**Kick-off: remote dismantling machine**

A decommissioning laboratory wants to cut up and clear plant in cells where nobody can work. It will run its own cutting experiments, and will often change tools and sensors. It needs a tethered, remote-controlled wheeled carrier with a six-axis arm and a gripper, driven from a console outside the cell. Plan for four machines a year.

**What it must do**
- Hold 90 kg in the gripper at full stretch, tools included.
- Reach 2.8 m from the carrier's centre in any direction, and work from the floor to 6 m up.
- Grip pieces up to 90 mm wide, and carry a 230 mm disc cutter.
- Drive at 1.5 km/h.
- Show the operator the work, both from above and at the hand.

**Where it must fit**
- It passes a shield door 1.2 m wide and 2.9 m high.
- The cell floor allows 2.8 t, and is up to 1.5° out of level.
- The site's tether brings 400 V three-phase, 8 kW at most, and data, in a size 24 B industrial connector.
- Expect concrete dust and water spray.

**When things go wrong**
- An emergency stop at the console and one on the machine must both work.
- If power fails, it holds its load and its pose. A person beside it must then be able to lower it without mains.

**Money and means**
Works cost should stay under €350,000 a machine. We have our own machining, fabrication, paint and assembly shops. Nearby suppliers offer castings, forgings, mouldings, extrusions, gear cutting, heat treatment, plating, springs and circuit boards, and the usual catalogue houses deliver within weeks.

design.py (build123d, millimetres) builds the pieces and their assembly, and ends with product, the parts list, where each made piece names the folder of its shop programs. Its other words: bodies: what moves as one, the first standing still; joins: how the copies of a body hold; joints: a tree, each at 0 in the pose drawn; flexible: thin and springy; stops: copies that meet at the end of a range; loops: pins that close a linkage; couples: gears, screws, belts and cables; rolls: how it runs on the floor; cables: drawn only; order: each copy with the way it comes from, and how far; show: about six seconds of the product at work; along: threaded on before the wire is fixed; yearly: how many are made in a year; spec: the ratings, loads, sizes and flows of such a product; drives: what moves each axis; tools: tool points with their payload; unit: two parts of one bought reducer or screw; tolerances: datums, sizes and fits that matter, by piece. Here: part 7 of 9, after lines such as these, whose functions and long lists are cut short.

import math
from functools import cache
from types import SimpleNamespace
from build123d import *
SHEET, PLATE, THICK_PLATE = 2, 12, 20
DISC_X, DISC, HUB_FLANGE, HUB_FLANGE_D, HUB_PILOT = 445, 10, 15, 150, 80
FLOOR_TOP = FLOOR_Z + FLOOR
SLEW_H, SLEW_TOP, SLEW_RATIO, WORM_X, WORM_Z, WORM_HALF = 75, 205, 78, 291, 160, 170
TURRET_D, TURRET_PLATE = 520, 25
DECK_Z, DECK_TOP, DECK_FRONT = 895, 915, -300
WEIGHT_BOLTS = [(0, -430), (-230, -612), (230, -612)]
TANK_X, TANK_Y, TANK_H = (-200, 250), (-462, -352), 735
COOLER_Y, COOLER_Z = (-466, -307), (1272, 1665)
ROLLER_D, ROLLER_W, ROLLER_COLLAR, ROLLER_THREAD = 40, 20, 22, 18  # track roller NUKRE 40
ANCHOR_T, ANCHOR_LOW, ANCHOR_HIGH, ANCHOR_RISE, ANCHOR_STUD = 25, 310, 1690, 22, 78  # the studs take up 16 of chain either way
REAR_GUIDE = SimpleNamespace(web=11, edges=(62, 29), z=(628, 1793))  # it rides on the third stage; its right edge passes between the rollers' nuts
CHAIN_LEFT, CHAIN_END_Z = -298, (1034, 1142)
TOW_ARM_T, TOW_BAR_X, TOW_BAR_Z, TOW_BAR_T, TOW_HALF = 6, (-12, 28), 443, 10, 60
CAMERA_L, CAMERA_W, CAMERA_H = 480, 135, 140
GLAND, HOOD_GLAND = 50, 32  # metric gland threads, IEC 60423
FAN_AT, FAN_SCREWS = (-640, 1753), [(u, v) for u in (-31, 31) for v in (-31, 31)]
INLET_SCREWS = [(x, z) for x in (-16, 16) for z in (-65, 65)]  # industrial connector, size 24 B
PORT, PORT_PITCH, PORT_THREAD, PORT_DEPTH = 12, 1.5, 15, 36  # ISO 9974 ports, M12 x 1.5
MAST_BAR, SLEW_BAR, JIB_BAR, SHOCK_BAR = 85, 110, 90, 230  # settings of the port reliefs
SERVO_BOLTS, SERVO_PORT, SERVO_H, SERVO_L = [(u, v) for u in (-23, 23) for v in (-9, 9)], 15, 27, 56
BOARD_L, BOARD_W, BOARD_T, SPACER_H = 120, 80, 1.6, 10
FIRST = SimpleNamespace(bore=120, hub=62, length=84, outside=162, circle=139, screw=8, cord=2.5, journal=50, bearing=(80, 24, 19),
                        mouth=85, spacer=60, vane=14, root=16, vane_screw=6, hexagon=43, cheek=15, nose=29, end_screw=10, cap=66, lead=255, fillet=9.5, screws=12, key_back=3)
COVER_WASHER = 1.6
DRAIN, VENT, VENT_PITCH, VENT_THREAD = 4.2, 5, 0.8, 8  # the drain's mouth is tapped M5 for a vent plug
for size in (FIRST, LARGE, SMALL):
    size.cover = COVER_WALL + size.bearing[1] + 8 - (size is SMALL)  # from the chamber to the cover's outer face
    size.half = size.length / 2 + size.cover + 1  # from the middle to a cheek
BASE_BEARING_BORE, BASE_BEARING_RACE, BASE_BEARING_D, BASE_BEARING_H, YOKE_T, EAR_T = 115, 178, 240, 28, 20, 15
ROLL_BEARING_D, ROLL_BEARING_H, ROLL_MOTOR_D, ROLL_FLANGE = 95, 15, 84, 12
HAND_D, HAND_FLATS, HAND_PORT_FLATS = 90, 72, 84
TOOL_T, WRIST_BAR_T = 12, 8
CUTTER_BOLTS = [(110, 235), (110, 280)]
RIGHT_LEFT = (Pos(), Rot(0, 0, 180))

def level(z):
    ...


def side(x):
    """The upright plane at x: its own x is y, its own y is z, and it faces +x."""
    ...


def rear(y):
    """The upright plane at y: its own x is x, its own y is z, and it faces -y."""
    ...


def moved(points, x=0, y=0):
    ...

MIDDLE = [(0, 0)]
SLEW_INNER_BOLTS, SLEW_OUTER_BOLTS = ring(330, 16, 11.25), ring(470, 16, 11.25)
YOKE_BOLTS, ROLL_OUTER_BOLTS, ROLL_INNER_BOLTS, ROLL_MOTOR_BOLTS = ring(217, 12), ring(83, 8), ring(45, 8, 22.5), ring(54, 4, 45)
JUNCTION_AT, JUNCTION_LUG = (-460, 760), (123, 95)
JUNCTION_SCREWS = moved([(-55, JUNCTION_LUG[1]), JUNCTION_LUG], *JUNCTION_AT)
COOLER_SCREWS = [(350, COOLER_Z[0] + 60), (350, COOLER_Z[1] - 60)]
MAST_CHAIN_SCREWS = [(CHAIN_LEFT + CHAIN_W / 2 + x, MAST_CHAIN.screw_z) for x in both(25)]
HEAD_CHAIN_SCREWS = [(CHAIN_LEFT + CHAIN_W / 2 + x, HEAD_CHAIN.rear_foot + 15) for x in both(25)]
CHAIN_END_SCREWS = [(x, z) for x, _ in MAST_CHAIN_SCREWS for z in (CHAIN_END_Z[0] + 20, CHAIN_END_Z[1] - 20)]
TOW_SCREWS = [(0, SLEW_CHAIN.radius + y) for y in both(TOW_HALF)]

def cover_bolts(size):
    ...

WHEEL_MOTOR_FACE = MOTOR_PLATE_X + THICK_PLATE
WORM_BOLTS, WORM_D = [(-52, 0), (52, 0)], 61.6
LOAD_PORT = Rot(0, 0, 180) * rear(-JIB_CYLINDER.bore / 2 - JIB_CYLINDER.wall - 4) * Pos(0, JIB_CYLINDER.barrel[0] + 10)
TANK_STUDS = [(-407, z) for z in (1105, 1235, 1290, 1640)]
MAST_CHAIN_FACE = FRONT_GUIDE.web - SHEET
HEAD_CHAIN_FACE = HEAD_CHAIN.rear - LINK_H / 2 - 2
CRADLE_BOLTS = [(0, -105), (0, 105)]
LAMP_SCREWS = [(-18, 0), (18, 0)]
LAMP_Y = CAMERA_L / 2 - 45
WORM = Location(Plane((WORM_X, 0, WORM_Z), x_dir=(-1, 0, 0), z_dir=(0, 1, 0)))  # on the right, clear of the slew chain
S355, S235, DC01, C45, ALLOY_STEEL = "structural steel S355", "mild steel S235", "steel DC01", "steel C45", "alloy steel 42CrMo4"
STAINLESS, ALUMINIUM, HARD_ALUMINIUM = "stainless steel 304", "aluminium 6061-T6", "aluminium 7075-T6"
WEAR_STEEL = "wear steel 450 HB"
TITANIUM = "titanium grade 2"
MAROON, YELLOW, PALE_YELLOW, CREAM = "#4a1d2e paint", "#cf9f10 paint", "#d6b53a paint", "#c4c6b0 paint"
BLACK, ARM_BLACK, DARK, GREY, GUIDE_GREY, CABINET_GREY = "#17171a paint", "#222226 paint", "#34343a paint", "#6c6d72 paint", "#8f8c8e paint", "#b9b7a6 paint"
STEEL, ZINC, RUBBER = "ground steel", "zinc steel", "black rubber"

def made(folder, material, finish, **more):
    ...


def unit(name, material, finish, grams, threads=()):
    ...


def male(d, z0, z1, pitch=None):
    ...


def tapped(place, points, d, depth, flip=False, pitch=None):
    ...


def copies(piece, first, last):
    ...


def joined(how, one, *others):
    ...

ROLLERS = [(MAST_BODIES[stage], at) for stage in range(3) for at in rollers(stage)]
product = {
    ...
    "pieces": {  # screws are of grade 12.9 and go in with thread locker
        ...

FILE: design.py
        "Deck": made("deck", S355, BLACK, threads=tapped(level(DECK_TOP - DECK_Z), WEIGHT_BOLTS, 20, DECK_TOP - DECK_Z)),
        "Weight plate": made("weight_plate", S235, GREY),
        "Notched weight plate": made("notched_weight_plate", S235, GREY),
        "Eye weight plate": made("eye_weight_plate", S235, GREY),
        "Equipment plate": made("equipment_plate", S355, BLACK),
        "Tray post": made("tray_post", S355, YELLOW),
        "Motor cover": made("motor_cover", DC01, DARK),
        "Panel cover": made("panel_cover", DC01, PALE_YELLOW),
        "Cooler cover": made("cooler_cover", DC01, PALE_YELLOW),
        "Front guide": made("front_guide", DC01, GUIDE_GREY),
        "Rear guide": made("rear_guide", DC01, GUIDE_GREY),
        "Front cover": made("front_cover", DC01, GUIDE_GREY),
        "Manifold": made("manifold", ALUMINIUM, "aluminium"),
        "Last stage": made("last_stage", S355, YELLOW),
        "Foot closer": made("foot_closer", S355, YELLOW),
        "Guide rail": made("guide_rail", WEAR_STEEL, YELLOW),
        "Fixed closer": made("fixed_closer", S355, YELLOW),
        "Second closer": made("second_closer", S355, YELLOW),
        "Third closer": made("third_closer", S355, YELLOW),
        "Head tube": made("head_tube", S355, YELLOW),
        "Guide pad": made("guide_pad", "acetal (POM)", "white plastic"),
        "Sheave": made("sheave", C45, ZINC),
        "Head deck": made("head_deck", S355, BLACK),
        "Camera arm": made("camera_arm", S355, BLACK),
        "Camera block": made("camera_block", S355, BLACK),
        "Head hood": made("head_hood", DC01, BLACK),
        "Head hood end": made("head_hood_end", DC01, BLACK),
        "Tip box": made("tip_box", DC01, BLACK),
        "Tip box side": made("tip_box_side", DC01, BLACK),
        "Beam boss": made("beam_boss", S355, YELLOW),
        "Lower link": made("lower_link", S355, YELLOW),
        "Vessel strap": made("vessel_strap", S355, YELLOW),
        "Tip cheek": made("tip_cheek", S355, BLACK),
        "Tip plate": made("tip_plate", S355, BLACK),
        "Tip shelf": made("tip_shelf", S355, BLACK),
        "Cabinet body": made("cabinet_body", DC01, CABINET_GREY),
        "Cabinet floor": made("cabinet_floor", DC01, CABINET_GREY),
        "Cabinet roof": made("cabinet_roof", DC01, CABINET_GREY),
        "Cabinet lip": made("cabinet_lip", DC01, CABINET_GREY),
        "Roof plate": made("roof_plate", S235, CABINET_GREY),
        "Cabinet door": made("cabinet_door", DC01, CABINET_GREY),
        "Mounting boss": made("mounting_boss", S235, CABINET_GREY),
        "Mounting plate": made("mounting_plate", "galvanised steel DX51D", ZINC),
        "Valve driver board": made("valve_driver_board", "FR4", "green plastic"),
        "Bar post": made("bar_post", S235, ZINC),
        "Tether bar": made("tether_bar", S355, DARK),
        "First housing": made("first_housing", TITANIUM, ARM_BLACK),
        "Elbow housing": made("elbow_housing", TITANIUM, ARM_BLACK),
        "Shoulder housing": made("shoulder_housing", TITANIUM, ARM_BLACK),
        "Wrist housing": made("wrist_housing", TITANIUM, ARM_BLACK),
        "First cover": made("first_cover", TITANIUM, ARM_BLACK),
        "Large cover": made("large_cover", TITANIUM, ARM_BLACK),
        "Small cover": made("small_cover", TITANIUM, ARM_BLACK),
        "First shaft": made("first_shaft", ALLOY_STEEL, STEEL),
        "Elbow shaft": made("elbow_shaft", ALLOY_STEEL, STEEL),
        "Shoulder shaft": made("shoulder_shaft", ALLOY_STEEL, STEEL),
        "Wrist shaft": made("wrist_shaft", ALLOY_STEEL, STEEL),
        "First vane": made("first_vane", ALLOY_STEEL, STEEL),
        "Large vane": made("large_vane", ALLOY_STEEL, STEEL),
        "Small vane": made("small_vane", ALLOY_STEEL, STEEL),
        "First spacer": made("first_spacer", STAINLESS, "stainless steel"),
        "Large spacer": made("large_spacer", STAINLESS, "stainless steel"),
        "Small spacer": made("small_spacer", STAINLESS, "stainless steel"),
        "Shaft collar": made("shaft_collar", STAINLESS, "stainless steel"),
        "First shaft cap": made("first_shaft_cap", ALLOY_STEEL, DARK),
        "Large shaft cap": made("large_shaft_cap", ALLOY_STEEL, DARK),
        "Small shaft cap": made("small_shaft_cap", ALLOY_STEEL, DARK),
        "Base flange": made("base_flange", TITANIUM, ARM_BLACK),
        "Bearing shim": made("bearing_shim", STAINLESS, "stainless steel"),
        "Shoulder yoke": made("shoulder_yoke", HARD_ALUMINIUM, ARM_BLACK),
        "Upper arm cheek": made("upper_arm_cheek", HARD_ALUMINIUM, ARM_BLACK),
        "Wrist cheek": made("wrist_cheek", HARD_ALUMINIUM, ARM_BLACK),
        "Upper arm web": made("upper_arm_web", HARD_ALUMINIUM, ARM_BLACK),
        "Forearm": made("forearm", TITANIUM, ARM_BLACK),
        "Forearm cover": made("forearm_cover", TITANIUM, ARM_BLACK),
        "Roll housing": made("roll_housing", HARD_ALUMINIUM, ARM_BLACK),
        "Roll flange": made("roll_flange", ALLOY_STEEL, DARK),
        "Hand cylinder": made("hand_cylinder", STAINLESS, DARK),
        "Hand piston": made("hand_piston", ALLOY_STEEL, "chrome"),
        "Inner finger link": made("inner_finger_link", ALLOY_STEEL, ZINC),
        "Hand nose": made("hand_nose", STAINLESS, DARK),
        "Drive plate": made("drive_plate", STAINLESS, "stainless steel"),
        "Outer finger link": made("outer_finger_link", STAINLESS, "stainless steel"),
        "Jaw": made("jaw", STAINLESS, "stainless steel"),
        "Wrist bar": made("wrist_bar", ALUMINIUM, "aluminium"),
        "Tool frame": made("tool_frame", ALUMINIUM, "aluminium"),
        "Cutter plate": made("cutter_plate", ALUMINIUM, "aluminium"),
        "Tool leg": made("tool_leg", ALUMINIUM, "aluminium"),
        "Tool arm": made("tool_arm", ALUMINIUM, "aluminium"),
        "Tyre": unit("solid non-marking press-on tyre 400 x 127 x 254 on a steel band", "rubber NR", "#d8ccaa rubber", 8300),
        "Tyre band": unit("solid non-marking press-on tyre 400 x 127 x 254 on a steel band", "mild steel S235", "#8a7448 paint", 3700),
        "Wheel motor": unit("orbital hydraulic wheel motor 315 cm3 with spring-applied brake and its shuttle valve, 700 N m", "cast iron", BLACK, 19000),
        "Wheel motor shaft": unit("orbital hydraulic wheel motor 315 cm3 with spring-applied brake and its shuttle valve, 700 N m", "cast iron", STEEL, 2600, [male(20, DISC_X + DISC - WHEEL_MOTOR_FACE, DISC_X + DISC - WHEEL_MOTOR_FACE + 29)]),
        "Slew housing": unit("slew drive 17 inch, worm gearbox 78:1 with four-point ball ring", "alloy steel 42CrMo4", BLACK, 52000, tapped(level(-FLOOR_TOP) * WORM * level(WORM_HALF), WORM_BOLTS, 10, 16) + tapped(level(-FLOOR_TOP) * WORM * level(-WORM_HALF), WORM_BOLTS, 5, 16, True)),
        "Slew ring": unit("slew drive 17 inch, worm gearbox 78:1 with four-point ball ring", "alloy steel 42CrMo4", BLACK, 40000, tapped(level(SLEW_TOP - FLOOR_TOP), SLEW_OUTER_BOLTS, 16, 40)),
        "Slew worm": unit("slew drive 17 inch, worm gearbox 78:1 with four-point ball ring", "alloy steel 42CrMo4", STEEL, 5500),
        "Slew motor": unit("orbital hydraulic motor 50 cm3 with spring-applied brake and its shuttle valve, 90 N m", "cast iron", BLACK, 5200),
        "Slew motor shaft": unit("orbital hydraulic motor 50 cm3 with spring-applied brake and its shuttle valve, 90 N m", "cast iron", STEEL, 450),
        "Slew encoder": unit("absolute multiturn encoder 58 mm, 24 V, CAN", "aluminium 6061-T6", "aluminium", 350),
        "Slew encoder shaft": unit("absolute multiturn encoder 58 mm, 24 V, CAN", "stainless steel 304", STEEL, 30),
        "Steering barrel": unit("hydraulic cylinder 40/25, stroke 160, with relief valves set to 120 bar, bushed eyes for 20 mm pins", "steel C45", MAROON, 2600),
        "Steering rod": unit("hydraulic cylinder 40/25, stroke 160, with relief valves set to 120 bar, bushed eyes for 20 mm pins", "steel C45", "chrome", 1600),
        "Jib barrel": unit("hydraulic cylinder 63/35, stroke 436, with counterbalance valves, eyes for 30 mm pins, 250 bar", "steel C45", "black paint", 7500, tapped(LOAD_PORT, MIDDLE, 6, 8)),
        "Jib rod": unit("hydraulic cylinder 63/35, stroke 436, with counterbalance valves, eyes for 30 mm pins, 250 bar", "steel C45", "chrome", 6500),
        "Lift barrel": unit("single-acting hydraulic cylinder 63/45, stroke 1070, with pilot-operated holding valve, manual lowering knob and slack-chain pressure switch, 250 bar", "steel C45", BLACK, 12500, [male(20, -TURRET_PLATE, -TURRET_PLATE - 26)]),
        "Lift rod": unit("single-acting hydraulic cylinder 63/45, stroke 1070, with pilot-operated holding valve, manual lowering knob and slack-chain pressure switch, 250 bar", "steel C45", "chrome", 20000),
        "Bush": unit("wrapped composite bush 30 x 34 x 30", "mild steel strip with sintered bronze and PTFE lining", "tin-plated steel", 45),
        "Link bush": unit("wrapped composite bush 30 x 34 x 20", "mild steel strip with sintered bronze and PTFE lining", "tin-plated steel", 30),
        "Sheave bush": unit("wrapped composite bush 25 x 28 x 25", "mild steel strip with sintered bronze and PTFE lining", "tin-plated steel", 23),
        "Track rod bush": unit("wrapped composite bush 20 x 23 x 12", "mild steel strip with sintered bronze and PTFE lining", "tin-plated steel", 9),
        "First bearing cup": unit("taper roller bearing 33010, 50 x 80 x 24", "bearing steel 100Cr6", STEEL, 150),
        "First bearing cone": unit("taper roller bearing 33010, 50 x 80 x 24", "bearing steel 100Cr6", STEEL, 300),
        "Large bearing cup": unit("taper roller bearing 32008, 40 x 68 x 19", "bearing steel 100Cr6", STEEL, 90),
        "Large bearing cone": unit("taper roller bearing 32008, 40 x 68 x 19", "bearing steel 100Cr6", STEEL, 180),
        "Small bearing cup": unit("taper roller bearing 32005, 25 x 47 x 15", "bearing steel 100Cr6", STEEL, 40),
        "Small bearing cone": unit("taper roller bearing 32005, 25 x 47 x 15", "bearing steel 100Cr6", STEEL, 75),
        "Wrist bearing cup": unit("taper roller bearing 32007, 35 x 62 x 18", "bearing steel 100Cr6", STEEL, 75),
        "Wrist bearing cone": unit("taper roller bearing 32007, 35 x 62 x 18", "bearing steel 100Cr6", STEEL, 150),
        "First grease seal": unit("rotary shaft seal 60 x 85 x 8, type A, nbr", "rubber NBR", RUBBER, 30),
        "First oil seal": unit("high-pressure rotary seal 50 x 58 x 4 with back-up ring, 250 bar", "rubber NBR", RUBBER, 2.5),
        "First hub seal": unit("face seal 58 x 65 x 3.5, filled PTFE on NBR, 250 bar", "rubber NBR", RUBBER, 3),
        "First vane seal": unit("vane seal for a 120 x 84 chamber, filled PTFE on NBR, 250 bar", "rubber NBR", RUBBER, 3),
        "First divider seal": unit("divider seal for a 120 x 84 chamber, filled PTFE on NBR, 250 bar", "rubber NBR", RUBBER, 2),
        "Large grease seal": unit("rotary shaft seal 50 x 72 x 8, type A, nbr", "rubber NBR", RUBBER, 22),
        "Small grease seal": unit("rotary shaft seal 45 x 65 x 7, type A, nbr", "rubber NBR", RUBBER, 14),
        "Large oil seal": unit("high-pressure rotary seal 40 x 48 x 4 with back-up ring, 250 bar", "rubber NBR", RUBBER, 2),
        "Large hub seal": unit("face seal 48 x 58 x 3.5, filled PTFE on NBR, 250 bar", "rubber NBR", RUBBER, 3),
        "Large vane seal": unit("vane seal for a 104 x 64 chamber, filled PTFE on NBR, 250 bar", "rubber NBR", RUBBER, 2.6),
        "Large divider seal": unit("divider seal for a 104 x 64 chamber, filled PTFE on NBR, 250 bar", "rubber NBR", RUBBER, 1.6),
        "Large dust seal": unit("axial dust seal 73 x 80 x 3", "rubber NBR", RUBBER, 3),
        "Small oil seal": unit("high-pressure rotary seal 35 x 43 x 4 with back-up ring, 250 bar", "rubber NBR", RUBBER, 1.5),
        "Small hub seal": unit("face seal 43 x 50 x 3.5, filled PTFE on NBR, 250 bar", "rubber NBR", RUBBER, 3),
        "Small vane seal": unit("vane seal for a 90 x 44 chamber, filled PTFE on NBR, 250 bar", "rubber NBR", RUBBER, 2.3),
        "Small divider seal": unit("divider seal for a 90 x 44 chamber, filled PTFE on NBR, 250 bar", "rubber NBR", RUBBER, 1.3),
        "Small dust seal": unit("axial dust seal 66 x 73 x 3", "rubber NBR", RUBBER, 3),
        "Hand rod seal": unit("rod seal 12 x 20 x 5", "rubber NBR", RUBBER, 1),
        "Collar seal": unit("rotary shaft seal 62 x 80 x 8, type A, nbr", "rubber NBR", RUBBER, 18),
        "Vent plug": unit("sintered vent plug M5 x 5, with thread lock", "phosphor bronze", "bronze", 1, [male(VENT, 0, VENT)]),
        "Jaw insert": unit("serrated prism jaw insert 65 x 20 x 12, hardened to 58 HRC", "tool steel O1", "blackened steel", 100),
        "Lock valve": unit("twin pilot-operated check valve, sandwich plate ISO 4401-03, 315 bar", "cast iron", BLACK, 1000),
        "First O-ring": {"bought": "ORING 120x2.5"},
        "Large O-ring": {"bought": "ORING 104x2.5"},
        "Small O-ring": {"bought": "ORING 90x2"},
        "Hand O-ring": {"bought": "ORING 26x2"},
        "Piston O-ring": {"bought": "ORING 21.6x2"},
        "Back-up ring": {**unit("PTFE back-up ring 21.6 x 25 x 1.2, scarf cut", "PTFE", "white plastic", 0.3), "flexible": True},
        "First resolver stator": unit("pancake resolver 85 x 50, 7 V 5 kHz", "electrical steel M270-35A", "copper", 85),
        "First resolver rotor": unit("pancake resolver 85 x 50, 7 V 5 kHz", "electrical steel M270-35A", STEEL, 70),
        "Large resolver stator": unit("pancake resolver 72 x 40, 7 V 5 kHz", "electrical steel M270-35A", "copper", 70),
        "Large resolver rotor": unit("pancake resolver 72 x 40, 7 V 5 kHz", "electrical steel M270-35A", STEEL, 55),
        "Small resolver stator": unit("pancake resolver 65 x 35, 7 V 5 kHz", "electrical steel M270-35A", "copper", 50),
        "Small resolver rotor": unit("pancake resolver 65 x 35, 7 V 5 kHz", "electrical steel M270-35A", STEEL, 42),
        "Roll resolver stator": unit("pancake resolver 40 x 16, 7 V 5 kHz", "electrical steel M270-35A", "copper", 30),
        "Roll resolver rotor": unit("pancake resolver 40 x 16, 7 V 5 kHz", "electrical steel M270-35A", STEEL, 18),
        "Base bearing inner ring": unit("bolted crossed roller bearing 115 x 240 x 28, static 135 kN", "bearing steel 100Cr6", STEEL, 2829, tapped(level(BASE_BEARING_H), cover_bolts(FIRST), 8, BASE_BEARING_H)),
        "Base bearing outer ring": unit("bolted crossed roller bearing 115 x 240 x 28, static 135 kN", "bearing steel 100Cr6", DARK, 3971),
        "Roll bearing inner ring": unit("bolted crossed roller bearing 35 x 95 x 15, static 22.3 kN", "bearing steel 100Cr6", STEEL, 249, tapped(level(ROLL_BEARING_H), ROLL_INNER_BOLTS, 4, ROLL_BEARING_H)),
        "Roll bearing outer ring": unit("bolted crossed roller bearing 35 x 95 x 15, static 22.3 kN", "bearing steel 100Cr6", DARK, 371),
        "Roll motor": unit("gerotor motor 45 cm3, 84 x 100, face ports with O-rings, 135 N m at 210 bar", "cast iron", BLACK, 3400, tapped(level(0), ROLL_MOTOR_BOLTS, 5, 12)),
        "Roll motor shaft": unit("gerotor motor 45 cm3, 84 x 100, face ports with O-rings, 135 N m at 210 bar", "cast iron", STEEL, 100),
        "Valve": unit("proportional directional valve ISO 4401-03, 24 V 1.1 A", "cast iron", BLACK, 1900),
        "Pale valve": unit("proportional directional valve ISO 4401-03, 24 V 1.1 A", "cast iron", "#dcdcd2 plastic", 1900),
        "Pressure block": unit("pressure block with relief valve 210 bar, unloading and check valves, and dump valve 24 V 1.1 A", "cast iron", "#dcdcd2 plastic", 1700),
        "Mast relief": unit(f"sandwich relief valve ISO 4401-03, A and B to T, set to {MAST_BAR} bar", "cast iron", BLACK, 1100),
        "Slew relief": unit(f"sandwich relief valve ISO 4401-03, cross-port, set to {SLEW_BAR} bar", "cast iron", BLACK, 1100),
        "Jib relief": unit(f"sandwich relief valve ISO 4401-03, A and B to T, set to {JIB_BAR} bar", "cast iron", BLACK, 1100),
        "Servo valve": unit(f"two-stage flapper servo valve, 210 bar, 10 mA, on a port block with lock valves and, behind them, cross-port shock reliefs set to {SHOCK_BAR} bar", "stainless steel 304", "#2f5577 paint", 300, [t for turn in RIGHT_LEFT for t in tapped(turn * side(SERVO_L / 2), [(0, 14)], 6, 9)]),
        "Pressure sensor": unit("pressure sensor 250 bar, 4-20 mA", "stainless steel 304", "stainless steel", 18, [male(6, 0, -6)]),
        "Load sensor": unit("pressure sensor 160 bar, 4-20 mA", "stainless steel 304", "stainless steel", 18, [male(6, 0, -6)]),
        "Pump motor": unit("three-phase motor frame 112, 400 V 7.5 kW 2900 rpm, with gear pump 5.5 cm3", "aluminium A380", DARK, 52000),
        "Oil filter": unit("pressure filter 10 micron, 250 bar, with 6 bar bypass valve and blockage switch", "ductile iron", BLACK, 6500),
        "Oil tank": unit("oil tank 35 l with level and temperature switch", "mild steel S235", BLACK, 30000, tapped(side(TANK_X[1]), moved(TANK_STUDS, y=-DECK_TOP), 6, 11)),
        "Oil cooler": unit("return-line oil cooler 5.5 kW with bypass valve and fan 24 V 60 W", "aluminium 6061-T6", DARK, 7500, tapped(rear(COOLER_Y[1]), COOLER_SCREWS, 5, 12, True)),
        "Hand pump": unit("tank-mounted hand pump with check valve for emergency lowering, 250 bar", "cast iron", "#b81c1c paint", 3800),
        "Vessel": unit("bladder accumulator 13 l, 330 bar", "alloy steel 42CrMo4", YELLOW, 29000),
        "Bulkhead union": unit("bulkhead elbow union M16 x 1.5, 315 bar", "mild steel S235", ZINC, 115, [male(16, 0, -20, 1.5)]),
        "Bulkhead nut": unit("bulkhead lock nut M16 x 1.5", "mild steel S235", ZINC, 12, tapped(level(6), MIDDLE, 16, 6, pitch=1.5)),
        "Port plug": unit("blanking plug M12 x 1.5 with captive seal, 400 bar", "mild steel S235", ZINC, 15, [male(PORT, 0, -12, PORT_PITCH)]),
        "Large grommet": unit("rubber edge ring for a 74 mm hole", "rubber CR", RUBBER, 14),
        "Small grommet": unit("rubber edge ring for a 40 mm hole", "rubber CR", RUBBER, 5),
        "Chain anchor": unit("leaf chain anchor M12, with a long stud for adjusting", "alloy steel 42CrMo4", "blackened steel", 145, [male(12, 0, -ANCHOR_STUD)]),
        "Roller stud": unit("sealed track roller NUKRE 40 with eccentric stud M18 x 1.5, static 22 kN", "bearing steel 100Cr6", STEEL, 130, [male(ROLLER_THREAD, -14, -36.5, 1.5)]),
        "Guide roller": unit("sealed track roller NUKRE 40 with eccentric stud M18 x 1.5, static 22 kN", "bearing steel 100Cr6", STEEL, 130),
        "Roller nut": unit("thin nut ISO 8675 M18 x 1.5", "steel C45", ZINC, 27, tapped(level(9), MIDDLE, ROLLER_THREAD, 9, pitch=1.5)),
        "Thin nut M12": {"bought": "ISO4035 M12"},
        "Sunk screw M8x25": {"bought": "ISO10642 M8x25"},
        "Lifting eye": unit("lifting eye bolt DIN 580 M16", "steel C45", ZINC, 280, [male(16, 0, -27)]),
        "Hanger eye": unit("lifting eye bolt DIN 580 M10", "steel C45", ZINC, 110, [male(10, 0, -PLATE)]),
        "Mast chain": unit("cable chain 110 x 40 with a steel end bracket, 2.1 m", "PA6-GF30", "black plastic", 3400, tapped(side(MAST_CHAIN_FACE), [(z, x - CHAIN_LEFT) for x, z in MAST_CHAIN_SCREWS], 6, 10)),
        "Head chain": unit("cable chain 110 x 40 with a steel end bracket, 1.7 m", "PA6-GF30", "black plastic", 2800, tapped(side(HEAD_CHAIN_FACE), [(z, x - CHAIN_LEFT) for x, z in HEAD_CHAIN_SCREWS], 6, 10, True)),
        "Slew chain": unit("cable chain 100 x 40 with a steel end bracket, for circular travel, 1.68 m", "PA6-GF30", "#1d2230 plastic", 3000),
        "Slew chain end": unit("moving end bracket for cable chain 100 x 40", "mild steel S235", BLACK, 480, tapped(level(TOW_BAR_Z), TOW_SCREWS, 6, 18)),
        "Chain coupling": unit("double end bracket for cable chain 110 x 40", "PA6-GF30", "black plastic", 320, tapped(rear(REAR_GUIDE.web + SHEET), CHAIN_END_SCREWS, 6, 11)),
        "Chain pin": unit("pin for cable chain", "PA6", "#e6dc3c plastic", 2),
        "Junction box": unit("ground control box with terminals, IP65", "PC", "light grey plastic", 1600, tapped(level(0), moved(JUNCTION_SCREWS, -JUNCTION_AT[0], -JUNCTION_AT[1]), 5, 12, True)),
        "Tip socket box": unit("socket box for the arm and tool lines", "aluminium A380", BLACK, 2200),
        "Head socket box": unit("socket box, six circular connectors, two with angled plugs", "aluminium A380", DARK, 700, tapped(level(54), [(-32, 0), (32, 0)], 5, 12)),
        "Head box": unit("junction box for camera and lamp, IP66", "aluminium A380", GREY, 800),
        "Sensor box": unit("junction box for the power pack sensors, IP66", "aluminium A380", BLACK, 850),
        "Cable tray": unit("wire mesh cable tray 80 x 30 x 500", "mild steel S235", ZINC, 320),
        "Cable duct": unit("slotted cable trunking 40 x 25", "PVC", "light grey plastic", 160),
        "Earth bar": unit("earth bar on stand-off feet", "brass C360", "brass", 90),
        "Cabinet fan": unit("fan 80 mm 24 V 2 W with spacer feet", "PA6", "black plastic", 110, tapped(level(0), FAN_SCREWS, 5, 12, True)),
        "Large gland": unit("cable gland M50 x 1.5 with multiple seal", "PA6", "grey plastic", 45, [male(GLAND, 0, -10, 1.5)]),
        "Large gland nut": unit("lock nut M50 x 1.5", "PA6", "grey plastic", 14, tapped(level(6), MIDDLE, GLAND, 6, pitch=1.5)),
        "Small gland": unit("cable gland M32 x 1.5 with multiple seal", "PA6", "grey plastic", 18, [male(HOOD_GLAND, 0, -10, 1.5)]),
        "Small gland nut": unit("lock nut M32 x 1.5", "PA6", "grey plastic", 7, tapped(level(6), MIDDLE, HOOD_GLAND, 6, pitch=1.5)),
        "Button screw M5x12": {"bought": "ISO7380 M5x12"},
        "Forearm box": unit("junction box for the wrist valves and resolvers", "aluminium A380", BLACK, 450),
        "Arm controller": unit("radiation-hardened arm controller, 24 V 60 W, with resolver converters", "aluminium 6061-T6", GREY, 9500),
        "Draw wire sensor": unit("draw-wire sensor 1.5 m, 4-20 mA", "aluminium 6061-T6", "aluminium", 600),
        "Tilt sensor": unit("inclination sensor, 24 V, 4-20 mA", "aluminium 6061-T6", YELLOW, 40),
        "Tilt switch": unit("two-axis tilt switch, 2 degrees, 24 V, IP67", "PA6-GF30", "black plastic", 150),
        "Chassis box": unit("distribution box with eight M12 sockets, IP67", "PA6-GF30", "black plastic", 250),
        "Stop button": unit("emergency stop station, 2 NC, twist release", "PC", "#b81c1c plastic", 200),
        "Beacon": unit("flashing beacon 24 V 5 W with M10 stud", "PC", "#e2661a plastic", 300, [male(10, 0, -15)]),
        "Lamp lens": unit("panel lamp for a 22 mm hole, LED 24 V, amber", "PC", "#ff9a1a plastic", 18, [male(22, 0, -28, 1.5)]),
        "Main switch": unit("main switch 400 V 25 A for a 22 mm hole", "PA6", "#33363a plastic", 160, [male(22, 0, -28, 1.5)]),
        "Legend plate": unit("self-adhesive legend plate 36 x 12", "ABS", "black plastic", 0.5),
        "Door gasket": unit("self-adhesive sponge strip 18 x 25, 3.3 m", "EPDM foam", RUBBER, 200),
        "Door lock": unit("screw latch with a key-locked handle", "zinc", "#26282a plastic", 120, [male(8, -20, -36)]),
        "Panel nut": unit("panel nut M22 x 1.5", "PA6", "black plastic", 2, tapped(level(5), MIDDLE, 22, 5, pitch=1.5)),
        "Hinge pin half": unit("weld-on hinge 80, pin half", "mild steel S235", CABINET_GREY, 70),
        "Hinge socket half": unit("weld-on hinge 80, socket half", "mild steel S235", CABINET_GREY, 30),
        "Tether inlet": unit("industrial connector 24 B with hood, 400 V 35 A and data", "aluminium A380", "#8b8d90 paint", 750, tapped(level(0), INLET_SCREWS, 4, 8, True)),
        "DIN rail": unit("top-hat rail 35 x 7.5 x 560", "galvanised steel DX51D", ZINC, 190),
        "Motor breaker": unit("motor circuit breaker 400 V 16 A", "PA6", "light grey plastic", 330),
        "Contactor": unit("contactor 400 V 18 A, coil 24 V", "PA6", "light grey plastic", 380),
        "Circuit breaker": unit("miniature circuit breaker 2-pole 6 A", "PA6", "light grey plastic", 230),
        "Output breaker": unit("miniature circuit breaker 2-pole 20 A, for 24 V DC", "PA6", "light grey plastic", 230),
        "Power supply": unit("power supply 400 V to 24 V 20 A for DIN rail", "PA6", "light grey plastic", 1500),
        "Safety relay": unit("two-channel safety relay 24 V", "PA6", "light grey plastic", 300),
        "Carrier controller": unit("carrier controller 24 V 15 W, CAN and Ethernet", "PA6", "light grey plastic", 800),
        "Video link": unit("video and data fibre link 24 V 8 W", "PA6", "light grey plastic", 450),
        "Terminal row": unit("terminal blocks 4 mm2, 32 way", "PA6", "light grey plastic", 330),
        "Board spacer": unit("hexagon standoff M3 x 10, male-female", "brass C360", "brass", 2, [male(3, 0, -6)] + tapped(level(SPACER_H), MIDDLE, 3, 7)),
        "Pan base": unit("pan and tilt servo motor head 24 V 20 W, worm driven, 20 N m", "aluminium A380", CREAM, 400, [male(12, 0, -20)]),
        "Pan body": unit("pan and tilt servo motor head 24 V 20 W, worm driven, 20 N m", "aluminium A380", CREAM, 4200),
        "Tilt cradle": unit("pan and tilt servo motor head 24 V 20 W, worm driven, 20 N m", "aluminium A380", CREAM, 700),
        "Camera": unit("zoom camera 24 V 12 W in a sealed housing", "aluminium 6063-T6", "#56565c paint", 6000, tapped(level(0), CRADLE_BOLTS, 6, 14, True) + tapped(level(CAMERA_H), moved(LAMP_SCREWS, y=LAMP_Y), 5, 12)),
        "Lamp": unit("work lamp 24 V 50 W", "aluminium A380", DARK, 700),
        "Wrist camera": unit("wrist camera 24 V 3 W", "aluminium 6061-T6", DARK, 200, tapped(level(0), [(0, -17), (0, 17)], 5, 12, True)),
        "Contact pad": unit("contact cup 90 with angle holder", "acetal (POM)", "white plastic", 260, tapped(rear(0), MIDDLE, 8, 21, True)),
        "Cutter motor": unit("hydraulic disc cutter 230 with guard", "aluminium A380", BLACK, 3200, tapped(rear(-HAND_FLATS / 2 - TOOL_T), CUTTER_BOLTS, 6, 16, True)),
        "Cutter guard": unit("hydraulic disc cutter 230 with guard", "aluminium A380", "#e0c02a paint", 1600),

        "Washer M20": {"bought": "ISO7089 M20"},
        "Weight stud": {"bought": "ROD M20x450"},
        "Finger pin": unit("hardened dowel pin 8 m6 x 32, steel, ISO 8734", "bearing steel 100Cr6", STEEL, 12.5),
        "Drive pin": unit("hardened dowel pin 6 m6 x 32, steel, ISO 8734", "bearing steel 100Cr6", STEEL, 7),
        "Dowel 6x16": unit("hardened dowel pin 6 m6 x 16, steel, ISO 8734", "bearing steel 100Cr6", STEEL, 3.5),
        "Dowel 8x24": unit("hardened dowel pin 8 m6 x 24 with puller thread, steel, ISO 8735", "bearing steel 100Cr6", STEEL, 9),
        "Dowel 16x30": unit("hardened dowel pin 16 m6 x 30 with puller thread, steel, ISO 8735", "bearing steel 100Cr6", STEEL, 45),
        "Screw M8x20": {"bought": "ISO4762 M8x20"},
        "Lock nut M20": {"bought": "ISO7040 M20"},
        "Bolt M12x25": {"bought": "ISO4017 M12x25"},
        "Screw M12x35": {"bought": "ISO4762 M12x35"},
        "Screw M10x25": {"bought": "ISO4762 M10x25"},
        "Screw M5x16": {"bought": "ISO4762 M5x16"},
        "Screw M16x90": {"bought": "ISO4762 M16x90"},
        "Screw M8x55": {"bought": "ISO4762 M8x55"},
        "Screw M5x50": {"bought": "ISO4762 M5x50"},
        "Screw M6x35": {"bought": "ISO4762 M6x35"},
        "Screw M6x25": {"bought": "ISO4762 M6x25"},
        "Lock nut M12": {"bought": "ISO7040 M12"},
        "Screw M16x55": {"bought": "ISO4762 M16x55"},
        "Screw M10x40": {"bought": "ISO4762 M10x40"},
        "Lock nut M10": {"bought": "ISO7040 M10"},
        "Screw M5x12": {"bought": "ISO4762 M5x12"},
        "Screw M5x10": {"bought": "ISO4762 M5x10"},
        "Screw M6x16": {"bought": "ISO4762 M6x16"},
        "Screw M10x20": {"bought": "ISO4762 M10x20"},
        "Screw M6x12": {"bought": "ISO4762 M6x12"},
        "Screw M5x8": {"bought": "ISO4762 M5x8"},
        "Screw M6x10": {"bought": "ISO4762 M6x10"},
        "Lock nut M5": {"bought": "ISO7040 M5"},
        "Screw M3x6": {"bought": "ISO4762 M3x6"},
        "Screw M8x16": {"bought": "ISO4762 M8x16"},
        "Screw M4x8": {"bought": "ISO4762 M4x8"},
        "Screw M5x20": {"bought": "ISO4762 M5x20"},
        "Screw M8x30": {"bought": "ISO4762 M8x30"},
        "Screw M6x40": {"bought": "ISO4762 M6x40"},
        "Screw M5x35": {"bought": "ISO4762 M5x35"},
        "Screw M8x35": {"bought": "ISO4762 M8x35"},
        "Screw M8x200": {"bought": "ISO4762 M8x200"},
        "Washer M12": {"bought": "ISO7089 M12"},
        "Bolt M12x35": {"bought": "ISO4017 M12x35"},
        "Screw M5x30": {"bought": "ISO4762 M5x30"},
        "Screw M5x90": {"bought": "ISO4762 M5x90"},
        "Screw M4x12": {"bought": "ISO4762 M4x12"},
        "Washer screw M8x40": unit("socket cap screw M8 x 40, 12.9, with captive hardened washer 15 x 1.6, ISO 10644", ALLOY_STEEL, "blackened steel", 22, [male(8, 0, COVER_WASHER - 40)]),
        "Washer screw M6x35": unit("socket cap screw M6 x 35, 12.9, with captive hardened washer 12 x 1.6, ISO 10644", ALLOY_STEEL, "blackened steel", 11, [male(6, 0, COVER_WASHER - 35)]),
        "Screw M8x25": {"bought": "ISO4762 M8x25"},
        "Screw M6x20": {"bought": "ISO4762 M6x20"},
        "Screw M4x10": {"bought": "ISO4762 M4x10"},
        "Screw M4x16": {"bought": "ISO4762 M4x16"},
        "Screw M6x30": {"bought": "ISO4762 M6x30"},
        "Screw M6x55": {"bought": "ISO4762 M6x55"},
    },
    "bodies": {
        "chassis": ["Floor plate-1", *copies("Side rail", 1, 2), *copies("Lashing lug", 1, 4), *copies("Motor plate", 1, 2), "Front wall-1", "Motor roof-1", "Lower axle plate-1",
            *copies("Axle web", 1, 2), "Upper axle plate-1", *copies("Kingpin", 1, 2), *copies("Pin cap", 1, 2), *copies("Screw M8x20", 1, 2), "Steering base pin-1", "Screw M6x16-1",
                    *copies("Steering lug", 1, 2), "Slew stop-1", "Tilt switch-1", *copies("Screw M5x12", 1, 2),
            *copies("Wheel motor", 1, 2), *copies("Screw M12x35", 1, 8), "Slew housing-1", "Slew motor-1", *copies("Screw M10x25", 1, 2), "Slew encoder-1", *copies("Screw M5x16", 1, 2),
            *copies("Screw M16x90", 1, 16), "Manifold-1", *copies("Port plug", 1, 4), *copies("Screw M8x55", 1, 2), *copies("Valve", 1, 3), *copies("Screw M5x50", 1, 12),
            *copies("Large grommet", 1, 2), "Beacon-1", "Chassis box-1", *copies("Screw M5x12", 3, 4), "Slew chain-1", *copies("Chain pin", 1, 27), *copies("Screw M6x35", 1, 2)],
        "right knuckle": ["Knuckle-1", "Spindle-1", *copies("Steering arm", 1, 3), *copies("Bush", 1, 2), "Thrust washer-1", "Steering pin-1", "Screw M6x16-2",
            "Large bearing cone-1", "Small bearing cone-1", "Washer M20-1", "Lock nut M20-1"],
        "left knuckle": ["Knuckle-2", "Spindle-2", *copies("Steering arm", 4, 5), *copies("Bush", 3, 4), "Thrust washer-2", "Track pin-1", "Screw M6x16-3", "Large bearing cone-2",
            "Small bearing cone-2", "Washer M20-2", "Lock nut M20-2"],
        "steering barrel": ["Steering barrel-1"],
        "steering rod": ["Steering rod-1"],
        "track rod": ["Track rod-1", *copies("Track rod bush", 1, 2)],
        "rear right wheel": ["Idle hub-1", "Large bearing cup-1", "Large grease seal-1", "Small bearing cup-1", "Grease cap-1", "Wheel rim-1", "Wheel disc-1", "Tyre band-1", "Tyre-1",
            *copies("Bolt M12x25", 1, 5)],
        "rear left wheel": ["Idle hub-2", "Large bearing cup-2", "Large grease seal-2", "Small bearing cup-2", "Grease cap-2", "Wheel rim-2", "Wheel disc-2", "Tyre band-2", "Tyre-2",
            *copies("Bolt M12x25", 6, 10)],
        "front right wheel": ["Wheel motor shaft-1", "Drive hub-1", "Washer M20-3", "Lock nut M20-3", "Wheel rim-3", "Wheel disc-3", "Tyre band-3", "Tyre-3",
            *copies("Bolt M12x25", 11, 15)],
        "front left wheel": ["Wheel motor shaft-2", "Drive hub-2", "Washer M20-4", "Lock nut M20-4", "Wheel rim-4", "Wheel disc-4", "Tyre band-4", "Tyre-4",
            *copies("Bolt M12x25", 16, 20)],
        "turret": ["Slew ring-1", "Turret plate-1", "Slew dog-1", "Fixed mast-1", *copies("Fixed closer", 1, 2), *copies("Anchor lug", 1, 2), "Right cheek-1", "Left cheek-1", "Motor shelf-1", "Deck-1", "Equipment plate-1",
            "Tray post-1", *copies("Guide bar", 1, 2), "Tow arm-1", "Tow bar-1", "Slew chain end-1", *copies("Screw M6x25", 1, 2), *copies("Guide pad", 1, 4), *copies("Pad shim", 1, 4),
            *copies("Roller plate", 1, 4), *copies("Roller stud", 1, 8), *copies("Roller nut", 1, 8), "Long tie-1", *copies("Sunk screw M8x25", 1, 4), *copies("Chain anchor", 1, 2),
            *copies("Thin nut M12", 1, 2), *copies("Lock nut M12", 1, 2), "Lift barrel-1", *copies("Lock nut M20", 5, 8), *copies("Screw M16x55", 1, 16), *copies("Weight plate", 1, 6),
            "Eye weight plate-1", "Notched weight plate-1", *copies("Weight stud", 1, 3), *copies("Washer M20", 5, 7), "Lifting eye-1", "Pump motor-1", *copies("Screw M10x40", 1, 4),
            *copies("Lock nut M10", 1, 4), "Oil filter-1", *copies("Screw M8x20", 6, 7), "Motor cover-1", *copies("Screw M5x12", 5, 17), "Pressure block-1",
            *copies("Screw M5x50", 13, 28), "Mast relief-1", "Slew relief-1", "Jib relief-1", *copies("Screw M5x90", 1, 12),
                   *copies("Manifold", 2, 3), *copies("Port plug", 5, 12), *copies("Screw M8x55", 3, 6), *copies("Pale valve", 1, 3),
            *copies("Large grommet", 3, 4), *copies("Valve", 4, 6), "Sensor box-1", *copies("Screw M5x10", 1, 6), "Cable tray-1", "Panel cover-1", *copies("Screw M6x16", 4, 9),
            "Junction box-1", "Oil tank-1", *copies("Screw M10x20", 1, 6), "Stop button-1", *copies("Lock nut M5", 1, 17), "Oil cooler-1", *copies("Screw M6x12", 1, 2), "Cooler cover-1",
            "Hand pump-1", "Draw wire sensor-1", *copies("Screw M5x8", 1, 8), "Front cover-1", "Mast chain-1", *copies("Chain pin", 28, 72), "Front guide-1",
            *copies("Screw M6x10", 5, 6), "Cabinet floor-1", "Cabinet body-1", *copies("Mounting boss", 1, 6), "Cabinet roof-1", *copies("Hinge pin half", 1, 2),
            *copies("Large gland", 1, 3), *copies("Large gland nut", 1, 3), *copies("Cable duct", 1, 2), "Earth bar-1", "Cabinet fan-1", *copies("Button screw M5x12", 5, 16),
            "Roof plate-1", *copies("Cabinet lip", 1, 2), "Bar post-1", *copies("Screw M8x25", 1, 8), "Mounting plate-1", *copies("DIN rail", 1, 3), "Motor breaker-1",
            *copies("Contactor", 1, 2), *copies("Circuit breaker", 1, 2), "Output breaker-1", "Power supply-1", "Safety relay-1", "Carrier controller-1", "Video link-1",
            *copies("Terminal row", 1, 2), *copies("Board spacer", 1, 12), *copies("Valve driver board", 1, 3), *copies("Screw M3x6", 1, 12), *copies("Screw M8x16", 1, 5),
            "Cabinet door-1", "Door gasket-1", *copies("Hinge socket half", 1, 2), *copies("Lamp lens", 1, 5), *copies("Legend plate", 1, 8), "Main switch-1", *copies("Panel nut", 1, 6),
            "Tether inlet-1", *copies("Screw M4x8", 1, 4), "Door lock-1", "Tether bar-1", "Hanger eye-1"],
        "slew worm": ["Slew worm-1", "Slew motor shaft-1", "Slew encoder shaft-1"],
        "second stage": ["Lift rod-1", "Second stage-1", *copies("Guide rail", 1, 2), *copies("Anchor lug", 3, 4), "Ram plate-1", *copies("Ram lug", 1, 2), "Wire lug-1", *copies("Guide pad", 5, 8),
            *copies("Pad shim", 5, 8), *copies("Roller plate", 5, 8), *copies("Roller stud", 9, 16), *copies("Roller nut", 9, 16), *copies("Middle tie", 1, 2), *copies("Second closer", 1, 2), *copies("Sunk screw M8x25", 5, 12),
            *copies("Chain anchor", 3, 4), *copies("Thin nut M12", 3, 4), *copies("Lock nut M12", 3, 4), "Ram pin-1", *copies("Small pin cap", 1, 2), *copies("Screw M8x20", 3, 4),
            "Long axle-1"],
        "third stage": ["Third stage right-1", "Third stage left-1", *copies("Guide rail", 3, 4), *copies("Anchor lug", 5, 6), "Sheave lug-1", *copies("Guide arm", 1, 2), "Rear guide-1",
            *copies("Button screw M5x12", 1, 4), "Chain coupling-1", *copies("Screw M6x10", 1, 4), *copies("Guide pad", 9, 14), *copies("Pad shim", 9, 14),
            *copies("Roller plate", 9, 14), *copies("Roller stud", 17, 28), *copies("Roller nut", 17, 28), *copies("Short tie", 1, 2), *copies("Third closer", 1, 2), *copies("Sunk screw M8x25", 13, 20),
            *copies("Chain anchor", 5, 6), *copies("Thin nut M12", 5, 6), *copies("Lock nut M12", 5, 6), "Short axle-1", "Small pin cap-3", "Screw M8x20-5"],
        "head": ["Last stage-1", "Foot closer-1", *copies("Guide rail", 5, 6), *copies("Anchor lug", 7, 8), "Stage cap-1", *copies("Head saddle", 1, 2), "Head tube-1", "Inner head plate-1",
            "Outer head plate-1", "Tube end plate-1", "Chain bracket-1", *copies("Deck post", 1, 2), "Bulkhead plate-1", "Head deck-1", "Camera block-1", "Camera arm-1", *copies("Chain anchor", 7, 8),
            *copies("Thin nut M12", 7, 8), *copies("Lock nut M12", 7, 9), "Head chain-1", *copies("Chain pin", 73, 109), *copies("Screw M6x25", 3, 4), *copies("Bulkhead union", 1, 4),
            *copies("Bulkhead nut", 1, 4), "Large grommet-5", "Head socket box-1", *copies("Screw M5x20", 1, 2), "Head box-1", *copies("Screw M5x12", 18, 23), "Head hood-1",
            *copies("Head hood end", 1, 2), *copies("Small gland", 1, 2), *copies("Small gland nut", 1, 2), "Pan base-1", "Jib pin-1", "Pin cap-3", "Pin cap-6", "Screw M8x20-8",
            "Screw M8x20-11", "Link pin-1"],
        "left sheave 1": ["Sheave-1", "Sheave bush-1"],
        "right sheave 1": ["Sheave-2", "Sheave bush-2"],
        "left sheave 2": ["Sheave-3", "Sheave bush-3"],
        "right sheave 2": ["Sheave-4", "Sheave bush-4"],
        "pan body": ["Pan body-1"],
        "camera": ["Tilt cradle-1", "Camera-1", *copies("Screw M6x16", 10, 11), "Lamp-1", *copies("Screw M5x12", 24, 25)],
        "beam": [*copies("Beam side", 1, 2), "Top flange-1", "Bottom flange-1", *copies("Beam boss", 1, 2), *copies("Vessel saddle", 1, 2), *copies("Bush", 5, 8), "Tilt sensor-1",
            *copies("Screw M5x8", 9, 10), "Rod pin-1", "Pin cap-4", "Screw M8x20-9", "Vessel-1", *copies("Vessel strap", 1, 2), *copies("Screw M8x30", 1, 4)],
        "jib barrel": ["Jib barrel-1", "Load sensor-1"],
        "jib rod": ["Jib rod-1"],
        "tip": ["Tip plate-1", *copies("Tip cheek", 1, 2), "Tip shelf-1", "Manifold-4", *copies("Port plug", 13, 15), *copies("Screw M8x55", 7, 8), "Lock valve-1",
            *copies("Valve", 7, 9), *copies("Screw M5x90", 13, 16), *copies("Screw M5x50", 29, 36), "Tip socket box-1", *copies("Screw M5x12", 26, 35), "Jib pin-2", "Pin cap-5",
            "Pin cap-7", "Screw M8x20-10", "Screw M8x20-12", "Link pin-2", *copies("Small grommet", 1, 2), "Arm controller-1", *copies("Board spacer", 13, 20),
            *copies("Valve driver board", 4, 5), *copies("Screw M3x6", 13, 20), "Tip box-1", *copies("Tip box side", 1, 2), "First housing-1", "First divider seal-1",
            *copies("First O-ring", 1, 2), *copies("First cover", 1, 2), *copies("First hub seal", 1, 2), *copies("Vent plug", 1, 2), *copies("First oil seal", 1, 2),
            *copies("First bearing cup", 1, 2), "First grease seal-1", "First resolver stator-1", "Servo valve-1", *copies("Screw M5x35", 1, 4), *copies("Pressure sensor", 1, 2),
            "Base bearing inner ring-1", "Base flange-1", *copies("Screw M8x200", 1, 12), "Collar seal-1", *copies("Dowel 8x24", 1, 2), *copies("Dowel 8x24", 19, 22), *copies("Washer M12", 1, 4),
            *copies("Bolt M12x35", 1, 4)],
        "right link": ["Lower link-1", *copies("Link bush", 1, 2)],
        "left link": ["Lower link-2", *copies("Link bush", 3, 4)],
        "yoke": ["First shaft-1", "First vane-1", *copies("Screw M6x40", 1, 2), "First vane seal-1", *copies("First bearing cone", 1, 2), "First spacer-1", "First resolver rotor-1",
            "Shoulder yoke-1", "Bearing shim-1", "Base bearing outer ring-1", *copies("Screw M8x35", 1, 12), "Shaft collar-1", *copies("Shim ring M10", 1, 2),
            *copies("First shaft cap", 1, 2), *copies("Screw M10x25", 3, 4), "Shoulder housing-1", *copies("Large divider seal", 1, 2), *copies("Large O-ring", 1, 2),
            *copies("Large cover", 1, 2), *copies("Large hub seal", 1, 2), *copies("Vent plug", 3, 4), *copies("Large oil seal", 1, 2), *copies("Large bearing cup", 3, 4),
            *copies("Washer screw M8x40", 1, 24), "Large grease seal-3", "Large resolver stator-1", "Large dust seal-1", "Servo valve-2", *copies("Screw M5x35", 9, 12),
            *copies("Pressure sensor", 3, 4), *copies("Screw M8x30", 5, 12), *copies("Dowel 16x30", 1, 4)],
        "upper arm": ["Shoulder shaft-1", *copies("Large vane", 1, 3), *copies("Screw M5x35", 5, 8), *copies("Screw M5x35", 13, 14), *copies("Large vane seal", 1, 3),
            *copies("Large bearing cone", 3, 6), *copies("Large spacer", 1, 2), *copies("Large resolver rotor", 1, 2), *copies("Upper arm cheek", 1, 2), "Upper arm web-1",
            "Elbow shaft-1", *copies("Screw M8x35", 13, 24), *copies("Shim ring M10", 3, 6), *copies("Large shaft cap", 1, 4), *copies("Screw M10x25", 5, 8)],
        "forearm": ["Elbow housing-1", "Large divider seal-3", *copies("Large O-ring", 3, 4), *copies("Large cover", 3, 4), *copies("Large hub seal", 3, 4), *copies("Vent plug", 5, 8),
            *copies("Large oil seal", 3, 4), *copies("Large bearing cup", 5, 6), *copies("Washer screw M8x40", 25, 48), "Large grease seal-4", "Large resolver stator-2", "Large dust seal-2",
            *copies("Servo valve", 3, 4), *copies("Screw M5x35", 15, 22), *copies("Pressure sensor", 5, 8), "Forearm-1", *copies("Screw M8x25", 9, 16), *copies("Dowel 16x30", 5, 8),
            "Wrist housing-1", "Small divider seal-1", *copies("Small O-ring", 1, 2), *copies("Small cover", 1, 2), *copies("Small hub seal", 1, 2), *copies("Small oil seal", 1, 2),
            *copies("Wrist bearing cup", 1, 2), *copies("Washer screw M6x35", 1, 28), "Small grease seal-1", "Small resolver stator-1", "Small dust seal-1", *copies("Screw M6x20", 1, 8),
            *copies("Dowel 8x24", 3, 6), *copies("Forearm cover", 1, 2), *copies("Screw M4x10", 1, 12), "Forearm box-1", *copies("Screw M5x12", 36, 37)],
        "pitch link": ["Wrist shaft-1", "Small vane-1", *copies("Screw M5x30", 1, 2), "Small vane seal-1", *copies("Wrist bearing cone", 1, 2), "Small spacer-1",
            "Small resolver rotor-1", *copies("Wrist cheek", 1, 2), *copies("Shim ring M8", 1, 2), *copies("Small shaft cap", 1, 2), *copies("Screw M8x20", 13, 14), "Wrist housing-2",
            "Small divider seal-2", *copies("Small O-ring", 3, 4), *copies("Small cover", 3, 4), *copies("Small hub seal", 3, 4), *copies("Vent plug", 9, 10),
            *copies("Small oil seal", 3, 4), *copies("Wrist bearing cup", 3, 4), *copies("Washer screw M6x35", 29, 56), "Small grease seal-2", "Small resolver stator-2", "Small dust seal-2",
            "Servo valve-5", *copies("Screw M5x35", 23, 26), *copies("Pressure sensor", 9, 10), *copies("Screw M6x25", 5, 12), *copies("Dowel 8x24", 7, 10), "Wrist bar-1",
            "Wrist camera-1", *copies("Screw M5x16", 3, 4), *copies("Screw M5x20", 3, 4)],
        "yaw link": ["Wrist shaft-2", "Small vane-2", *copies("Screw M5x30", 3, 4), "Small vane seal-2", *copies("Wrist bearing cone", 3, 4), "Small spacer-2", "Small resolver rotor-2",
            *copies("Wrist cheek", 3, 4), *copies("Shim ring M8", 3, 4), *copies("Small shaft cap", 3, 4), *copies("Screw M8x20", 15, 16), "Roll housing-1", "Roll motor-1",
            *copies("Screw M5x20", 5, 8),
                     "Roll resolver stator-1", "Servo valve-6", *copies("Screw M5x35", 27, 30), *copies("Pressure sensor", 11, 12), "Roll bearing outer ring-1", *copies("Screw M4x16", 1, 8), *copies("Screw M6x25", 13, 20), *copies("Dowel 8x24", 11, 14)],
        "hand": ["Roll motor shaft-1", "Roll resolver rotor-1", "Roll bearing inner ring-1", "Roll flange-1", *copies("Dowel 6x16", 1, 2), *copies("Screw M4x16", 9, 16), "Hand cylinder-1",
            *copies("Hand nose", 1, 2), *copies("Dowel 8x24", 15, 18), "Hand rod seal-1", "Hand O-ring-1", *copies("Screw M6x55", 1, 4), "Tool frame-1", "Tool leg-1", "Tool arm-1",
            *copies("Screw M8x25", 17, 28), *copies("Contact pad", 1, 2), *copies("Screw M8x30", 13, 14), "Cutter motor-1", "Cutter guard-1", "Cutter plate-1",
            *copies("Screw M6x25", 21, 22)],
        "piston": ["Hand piston-1", "Piston O-ring-1", *copies("Back-up ring", 1, 2), "Drive plate-1", *copies("Drive pin", 1, 2), "Screw M6x30-1"],
        "right inner link": [*copies("Inner finger link", 1, 2), *copies("Finger pin", 1, 2)],
        "right outer link": [*copies("Outer finger link", 1, 2), *copies("Finger pin", 3, 4)],
        "right jaw": ["Jaw-1", "Jaw insert-1", *copies("Screw M4x12", 1, 2)],
        "left inner link": [*copies("Inner finger link", 3, 4), *copies("Finger pin", 5, 6)],
        "left outer link": [*copies("Outer finger link", 3, 4), *copies("Finger pin", 7, 8)],
        "left jaw": ["Jaw-2", "Jaw insert-2", *copies("Screw M4x12", 3, 4)],
        **{f"roller {k}": [name] for k, name in enumerate(copies("Guide roller", 1, len(ROLLERS)), 1)},
    },
    "joins": [
        *joined("weld", "Floor plate-1", *copies("Side rail", 1, 2), *copies("Motor plate", 1, 2), "Front wall-1", "Lower axle plate-1"),
        *joined("weld", "Side rail-1", *copies("Lashing lug", 1, 2)),
        *joined("weld", "Side rail-2", *copies("Lashing lug", 3, 4)),
        *joined("weld", "Motor plate-1", "Front wall-1", "Motor roof-1"),
        *joined("weld", "Motor plate-2", "Front wall-1", "Motor roof-1"),
        *joined("weld", "Front wall-1", "Motor roof-1"),
        *joined("weld", "Lower axle plate-1", *copies("Axle web", 1, 2)),
        *joined("weld", "Axle web-1", "Upper axle plate-1", *copies("Steering lug", 1, 2)),
        *joined("weld", "Floor plate-1", "Slew stop-1"),
        *joined("press", "Track rod-1", *copies("Track rod bush", 1, 2)),
        *joined("weld", "Axle web-2", "Upper axle plate-1"),
        *joined("weld", "Knuckle-1", "Spindle-1", *copies("Steering arm", 1, 3)),
        *joined("press", "Knuckle-1", *copies("Bush", 1, 2)),
        *joined("weld", "Knuckle-2", "Spindle-2", *copies("Steering arm", 4, 5)),
        *joined("press", "Knuckle-2", *copies("Bush", 3, 4)),
        *joined("press", "Idle hub-1", "Large bearing cup-1", "Large grease seal-1", "Small bearing cup-1", "Grease cap-1"),
        *joined("weld", "Wheel rim-1", "Wheel disc-1"),
        *joined("press", "Wheel rim-1", "Tyre band-1"),
        *joined("press", "Idle hub-2", "Large bearing cup-2", "Large grease seal-2", "Small bearing cup-2", "Grease cap-2"),
        *joined("weld", "Wheel rim-2", "Wheel disc-2"),
        *joined("press", "Wheel rim-2", "Tyre band-2"),
        *joined("weld", "Wheel rim-3", "Wheel disc-3"),
        *joined("press", "Wheel rim-3", "Tyre band-3"),
        *joined("weld", "Wheel rim-4", "Wheel disc-4"),
        *joined("press", "Wheel rim-4", "Tyre band-4"),
        *joined("press", "Motor roof-1", *copies("Large grommet", 1, 2)),
        *joined("press", "Slew chain-1", *copies("Chain pin", 1, 27)),
        *joined("weld", "Turret plate-1", "Fixed mast-1", "Right cheek-1", "Left cheek-1", "Slew dog-1"),
        *joined("weld", "Fixed mast-1", *copies("Fixed closer", 1, 2)),
        *joined("weld", "Fixed mast-1", *copies("Anchor lug", 1, 2), "Right cheek-1", "Left cheek-1", *copies("Guide bar", 1, 2), "Tow bar-1"),
        *joined("weld", "Right cheek-1", "Motor shelf-1", "Deck-1"),
        *joined("weld", "Left cheek-1", "Deck-1", "Tow arm-1"),
        *joined("weld", "Deck-1", "Equipment plate-1", "Tray post-1"),
        *joined("weld", "Second stage-1", *copies("Second closer", 1, 2), *copies("Guide rail", 1, 2), *copies("Anchor lug", 3, 4), "Ram plate-1", *copies("Ram lug", 1, 2)),
        *joined("weld", "Ram plate-1", *copies("Ram lug", 1, 2)),
        *joined("weld", "Wire lug-1", *copies("Ram lug", 1, 2)),
        *joined("weld", "Third stage right-1", "Third stage left-1", "Third closer-1", "Guide rail-3", "Anchor lug-6", "Sheave lug-1"),
        *joined("weld", "Third stage left-1", "Third closer-2", "Guide rail-4", "Anchor lug-5", "Sheave lug-1", *copies("Guide arm", 1, 2)),
        *joined("weld", "Last stage-1", "Foot closer-1", *copies("Guide rail", 5, 6), *copies("Anchor lug", 7, 8), "Stage cap-1"),
        *joined("weld", "Stage cap-1", *copies("Head saddle", 1, 2)),
        *joined("weld", "Head saddle-1", "Head tube-1", "Guide rail-5"),
        *joined("weld", "Head saddle-2", "Head tube-1", "Guide rail-6"),
        *joined("weld", "Head tube-1", "Inner head plate-1", "Outer head plate-1", "Tube end plate-1", *copies("Deck post", 1, 2), "Bulkhead plate-1"),
        *joined("weld", "Tube end plate-1", "Chain bracket-1"),
        *joined("weld", "Deck post-1", "Head deck-1"),
        *joined("weld", "Deck post-2", "Head deck-1"),
        *joined("weld", "Camera block-1", "Head deck-1", "Camera arm-1"),
        *joined("press", "Sheave-1", "Sheave bush-1"),
        *joined("press", "Sheave-2", "Sheave bush-2"),
        *joined("press", "Sheave-3", "Sheave bush-3"),
        *joined("press", "Sheave-4", "Sheave bush-4"),
        *joined("press", "Deck-1", *copies("Large grommet", 3, 4)),
        *joined("press", "Mast chain-1", *copies("Chain pin", 28, 72)),
        *joined("press", "Head chain-1", *copies("Chain pin", 73, 109)),
        *joined("weld", "Cabinet floor-1", "Cabinet body-1"),
        *joined("weld", "Cabinet body-1", *copies("Mounting boss", 1, 5), "Cabinet roof-1", "Roof plate-1", *copies("Cabinet lip", 1, 2), *copies("Hinge pin half", 1, 2)),
        *joined("weld", "Cabinet floor-1", "Cabinet lip-1"),
        *joined("weld", "Cabinet roof-1", "Cabinet lip-2"),
        *joined("glue", "Cabinet door-1", "Door gasket-1", *copies("Legend plate", 1, 8)),
        *joined("snap", "DIN rail-1", "Motor breaker-1", *copies("Contactor", 1, 2), *copies("Circuit breaker", 1, 2), "Output breaker-1", "Power supply-1"),
        *joined("snap", "DIN rail-2", "Safety relay-1", "Carrier controller-1", "Video link-1"),
        *joined("snap", "DIN rail-3", *copies("Terminal row", 1, 2)),
        *joined("weld", "Cabinet door-1", *copies("Hinge socket half", 1, 2), "Mounting boss-6"),
        *joined("press", "Head deck-1", "Large grommet-5"),
        *joined("weld", "Head hood-1", *copies("Head hood end", 1, 2)),
        *joined("weld", "Beam side-1", "Top flange-1", "Bottom flange-1", *copies("Beam boss", 1, 2)),
        *joined("weld", "Top flange-1", "Beam side-2", *copies("Vessel saddle", 1, 2)),
        *joined("weld", "Bottom flange-1", "Beam side-2"),
        *joined("weld", "Beam side-2", *copies("Beam boss", 1, 2)),
        *joined("press", "Beam boss-1", *copies("Bush", 5, 6)),
        *joined("press", "Beam boss-2", *copies("Bush", 7, 8)),
        *joined("weld", "Tip plate-1", *copies("Tip cheek", 1, 2), "Tip shelf-1"),
        *joined("weld", "Tip cheek-1", "Tip shelf-1"),
        *joined("weld", "Tip cheek-2", "Tip shelf-1"),
        *joined("press", "Lower link-1", *copies("Link bush", 1, 2)),
        *joined("press", "Lower link-2", *copies("Link bush", 3, 4)),
        *joined("clamp", "Vessel saddle-1", "Vessel-1"),
        *joined("clamp", "Vessel saddle-2", "Vessel-1"),
        *joined("clamp", "Vessel strap-1", "Vessel-1"),
        *joined("clamp", "Vessel strap-2", "Vessel-1"),
        *joined("press", "Tip shelf-1", *copies("Small grommet", 1, 2)),
        *joined("weld", "Tip box-1", *copies("Tip box side", 1, 2)),
        *joined("press", "First housing-1", *copies("Dowel 8x24", 19, 22)),
        *joined("press", "First cover-1", "First oil seal-1", "First hub seal-1", "First bearing cup-1", "First grease seal-1", *copies("Dowel 8x24", 19, 20)),
        *joined("press", "First cover-2", "First oil seal-2", "First hub seal-2", "First bearing cup-2", *copies("Dowel 8x24", 21, 22)),
        *joined("glue", "First cover-2", "First resolver stator-1"),
        *joined("press", "Large cover-1", "Large oil seal-1", "Large hub seal-1", "Large bearing cup-3", "Large grease seal-3"),
        *joined("press", "Large cover-2", "Large oil seal-2", "Large hub seal-2", "Large dust seal-1", "Large bearing cup-4"),
        *joined("glue", "Large cover-2", "Large resolver stator-1"),
        *joined("press", "Large cover-3", "Large oil seal-3", "Large hub seal-3", "Large bearing cup-5", "Large grease seal-4"),
        *joined("press", "Large cover-4", "Large oil seal-4", "Large hub seal-4", "Large dust seal-2", "Large bearing cup-6"),
        *joined("glue", "Large cover-4", "Large resolver stator-2"),
        *joined("press", "Small cover-1", "Small oil seal-1", "Small hub seal-1", "Wrist bearing cup-1", "Small grease seal-1"),
        *joined("press", "Small cover-2", "Small oil seal-2", "Small hub seal-2", "Small dust seal-1", "Wrist bearing cup-2"),
        *joined("glue", "Small cover-2", "Small resolver stator-1"),
        *joined("press", "Small cover-3", "Small oil seal-3", "Small hub seal-3", "Wrist bearing cup-3", "Small grease seal-2"),
        *joined("press", "Small cover-4", "Small oil seal-4", "Small hub seal-4", "Small dust seal-2", "Wrist bearing cup-4"),
        *joined("glue", "Small cover-4", "Small resolver stator-2"),
        *joined("glue", "Roll housing-1", "Roll resolver stator-1"),
        *joined("glue", "Roll motor shaft-1", "Roll resolver rotor-1"),
        *joined("press", "First shaft-1", "Shoulder yoke-1"),
        *joined("press", "Shoulder shaft-1", *copies("Upper arm cheek", 1, 2)),
        *joined("press", "Elbow shaft-1", *copies("Upper arm cheek", 1, 2)),
        *joined("press", "Wrist shaft-1", *copies("Wrist cheek", 1, 2)),
        *joined("press", "Wrist shaft-2", *copies("Wrist cheek", 3, 4)),
        *joined("press", "Base flange-1", "Collar seal-1"),
        *joined("press", "Tip plate-1", *copies("Dowel 8x24", 1, 2)),
        *joined("press", "Shoulder housing-1", *copies("Dowel 16x30", 1, 4)),
        *joined("press", "Shoulder yoke-1", *copies("Dowel 16x30", 1, 4)),
        *joined("press", "Elbow housing-1", *copies("Dowel 16x30", 5, 8)),
        *joined("press", "Forearm-1", *copies("Dowel 16x30", 5, 8), *copies("Dowel 8x24", 3, 6)),
        *joined("press", "Wrist housing-1", *copies("Dowel 8x24", 3, 6)),
        *joined("press", "Wrist housing-2", *copies("Dowel 8x24", 7, 10)),
        *joined("press", "Wrist cheek-1", *copies("Dowel 8x24", 7, 8)),
        *joined("press", "Wrist cheek-2", *copies("Dowel 8x24", 9, 10)),
        *joined("press", "Roll housing-1", *copies("Dowel 8x24", 11, 14)),
        *joined("press", "Wrist cheek-3", *copies("Dowel 8x24", 11, 12)),
        *joined("press", "Wrist cheek-4", *copies("Dowel 8x24", 13, 14)),
        *joined("press", "Roll flange-1", *copies("Dowel 6x16", 1, 2)),
        *joined("press", "Hand cylinder-1", *copies("Dowel 8x24", 15, 18)),
        *joined("weld", "Hand cylinder-1", *copies("Hand nose", 1, 2)),
        *joined("press", "Hand cylinder-1", "Hand rod seal-1"),
        *joined("press", "Drive plate-1", *copies("Drive pin", 1, 2)),
        *joined("press", "Inner finger link-1", *copies("Finger pin", 1, 2)),
        *joined("press", "Outer finger link-1", *copies("Finger pin", 3, 4)),
        *joined("press", "Finger pin-1", "Inner finger link-2"),
        *joined("press", "Finger pin-2", "Inner finger link-2"),
        *joined("press", "Finger pin-3", "Outer finger link-2"),
        *joined("press", "Finger pin-4", "Outer finger link-2"),
        *joined("press", "Inner finger link-3", *copies("Finger pin", 5, 6)),
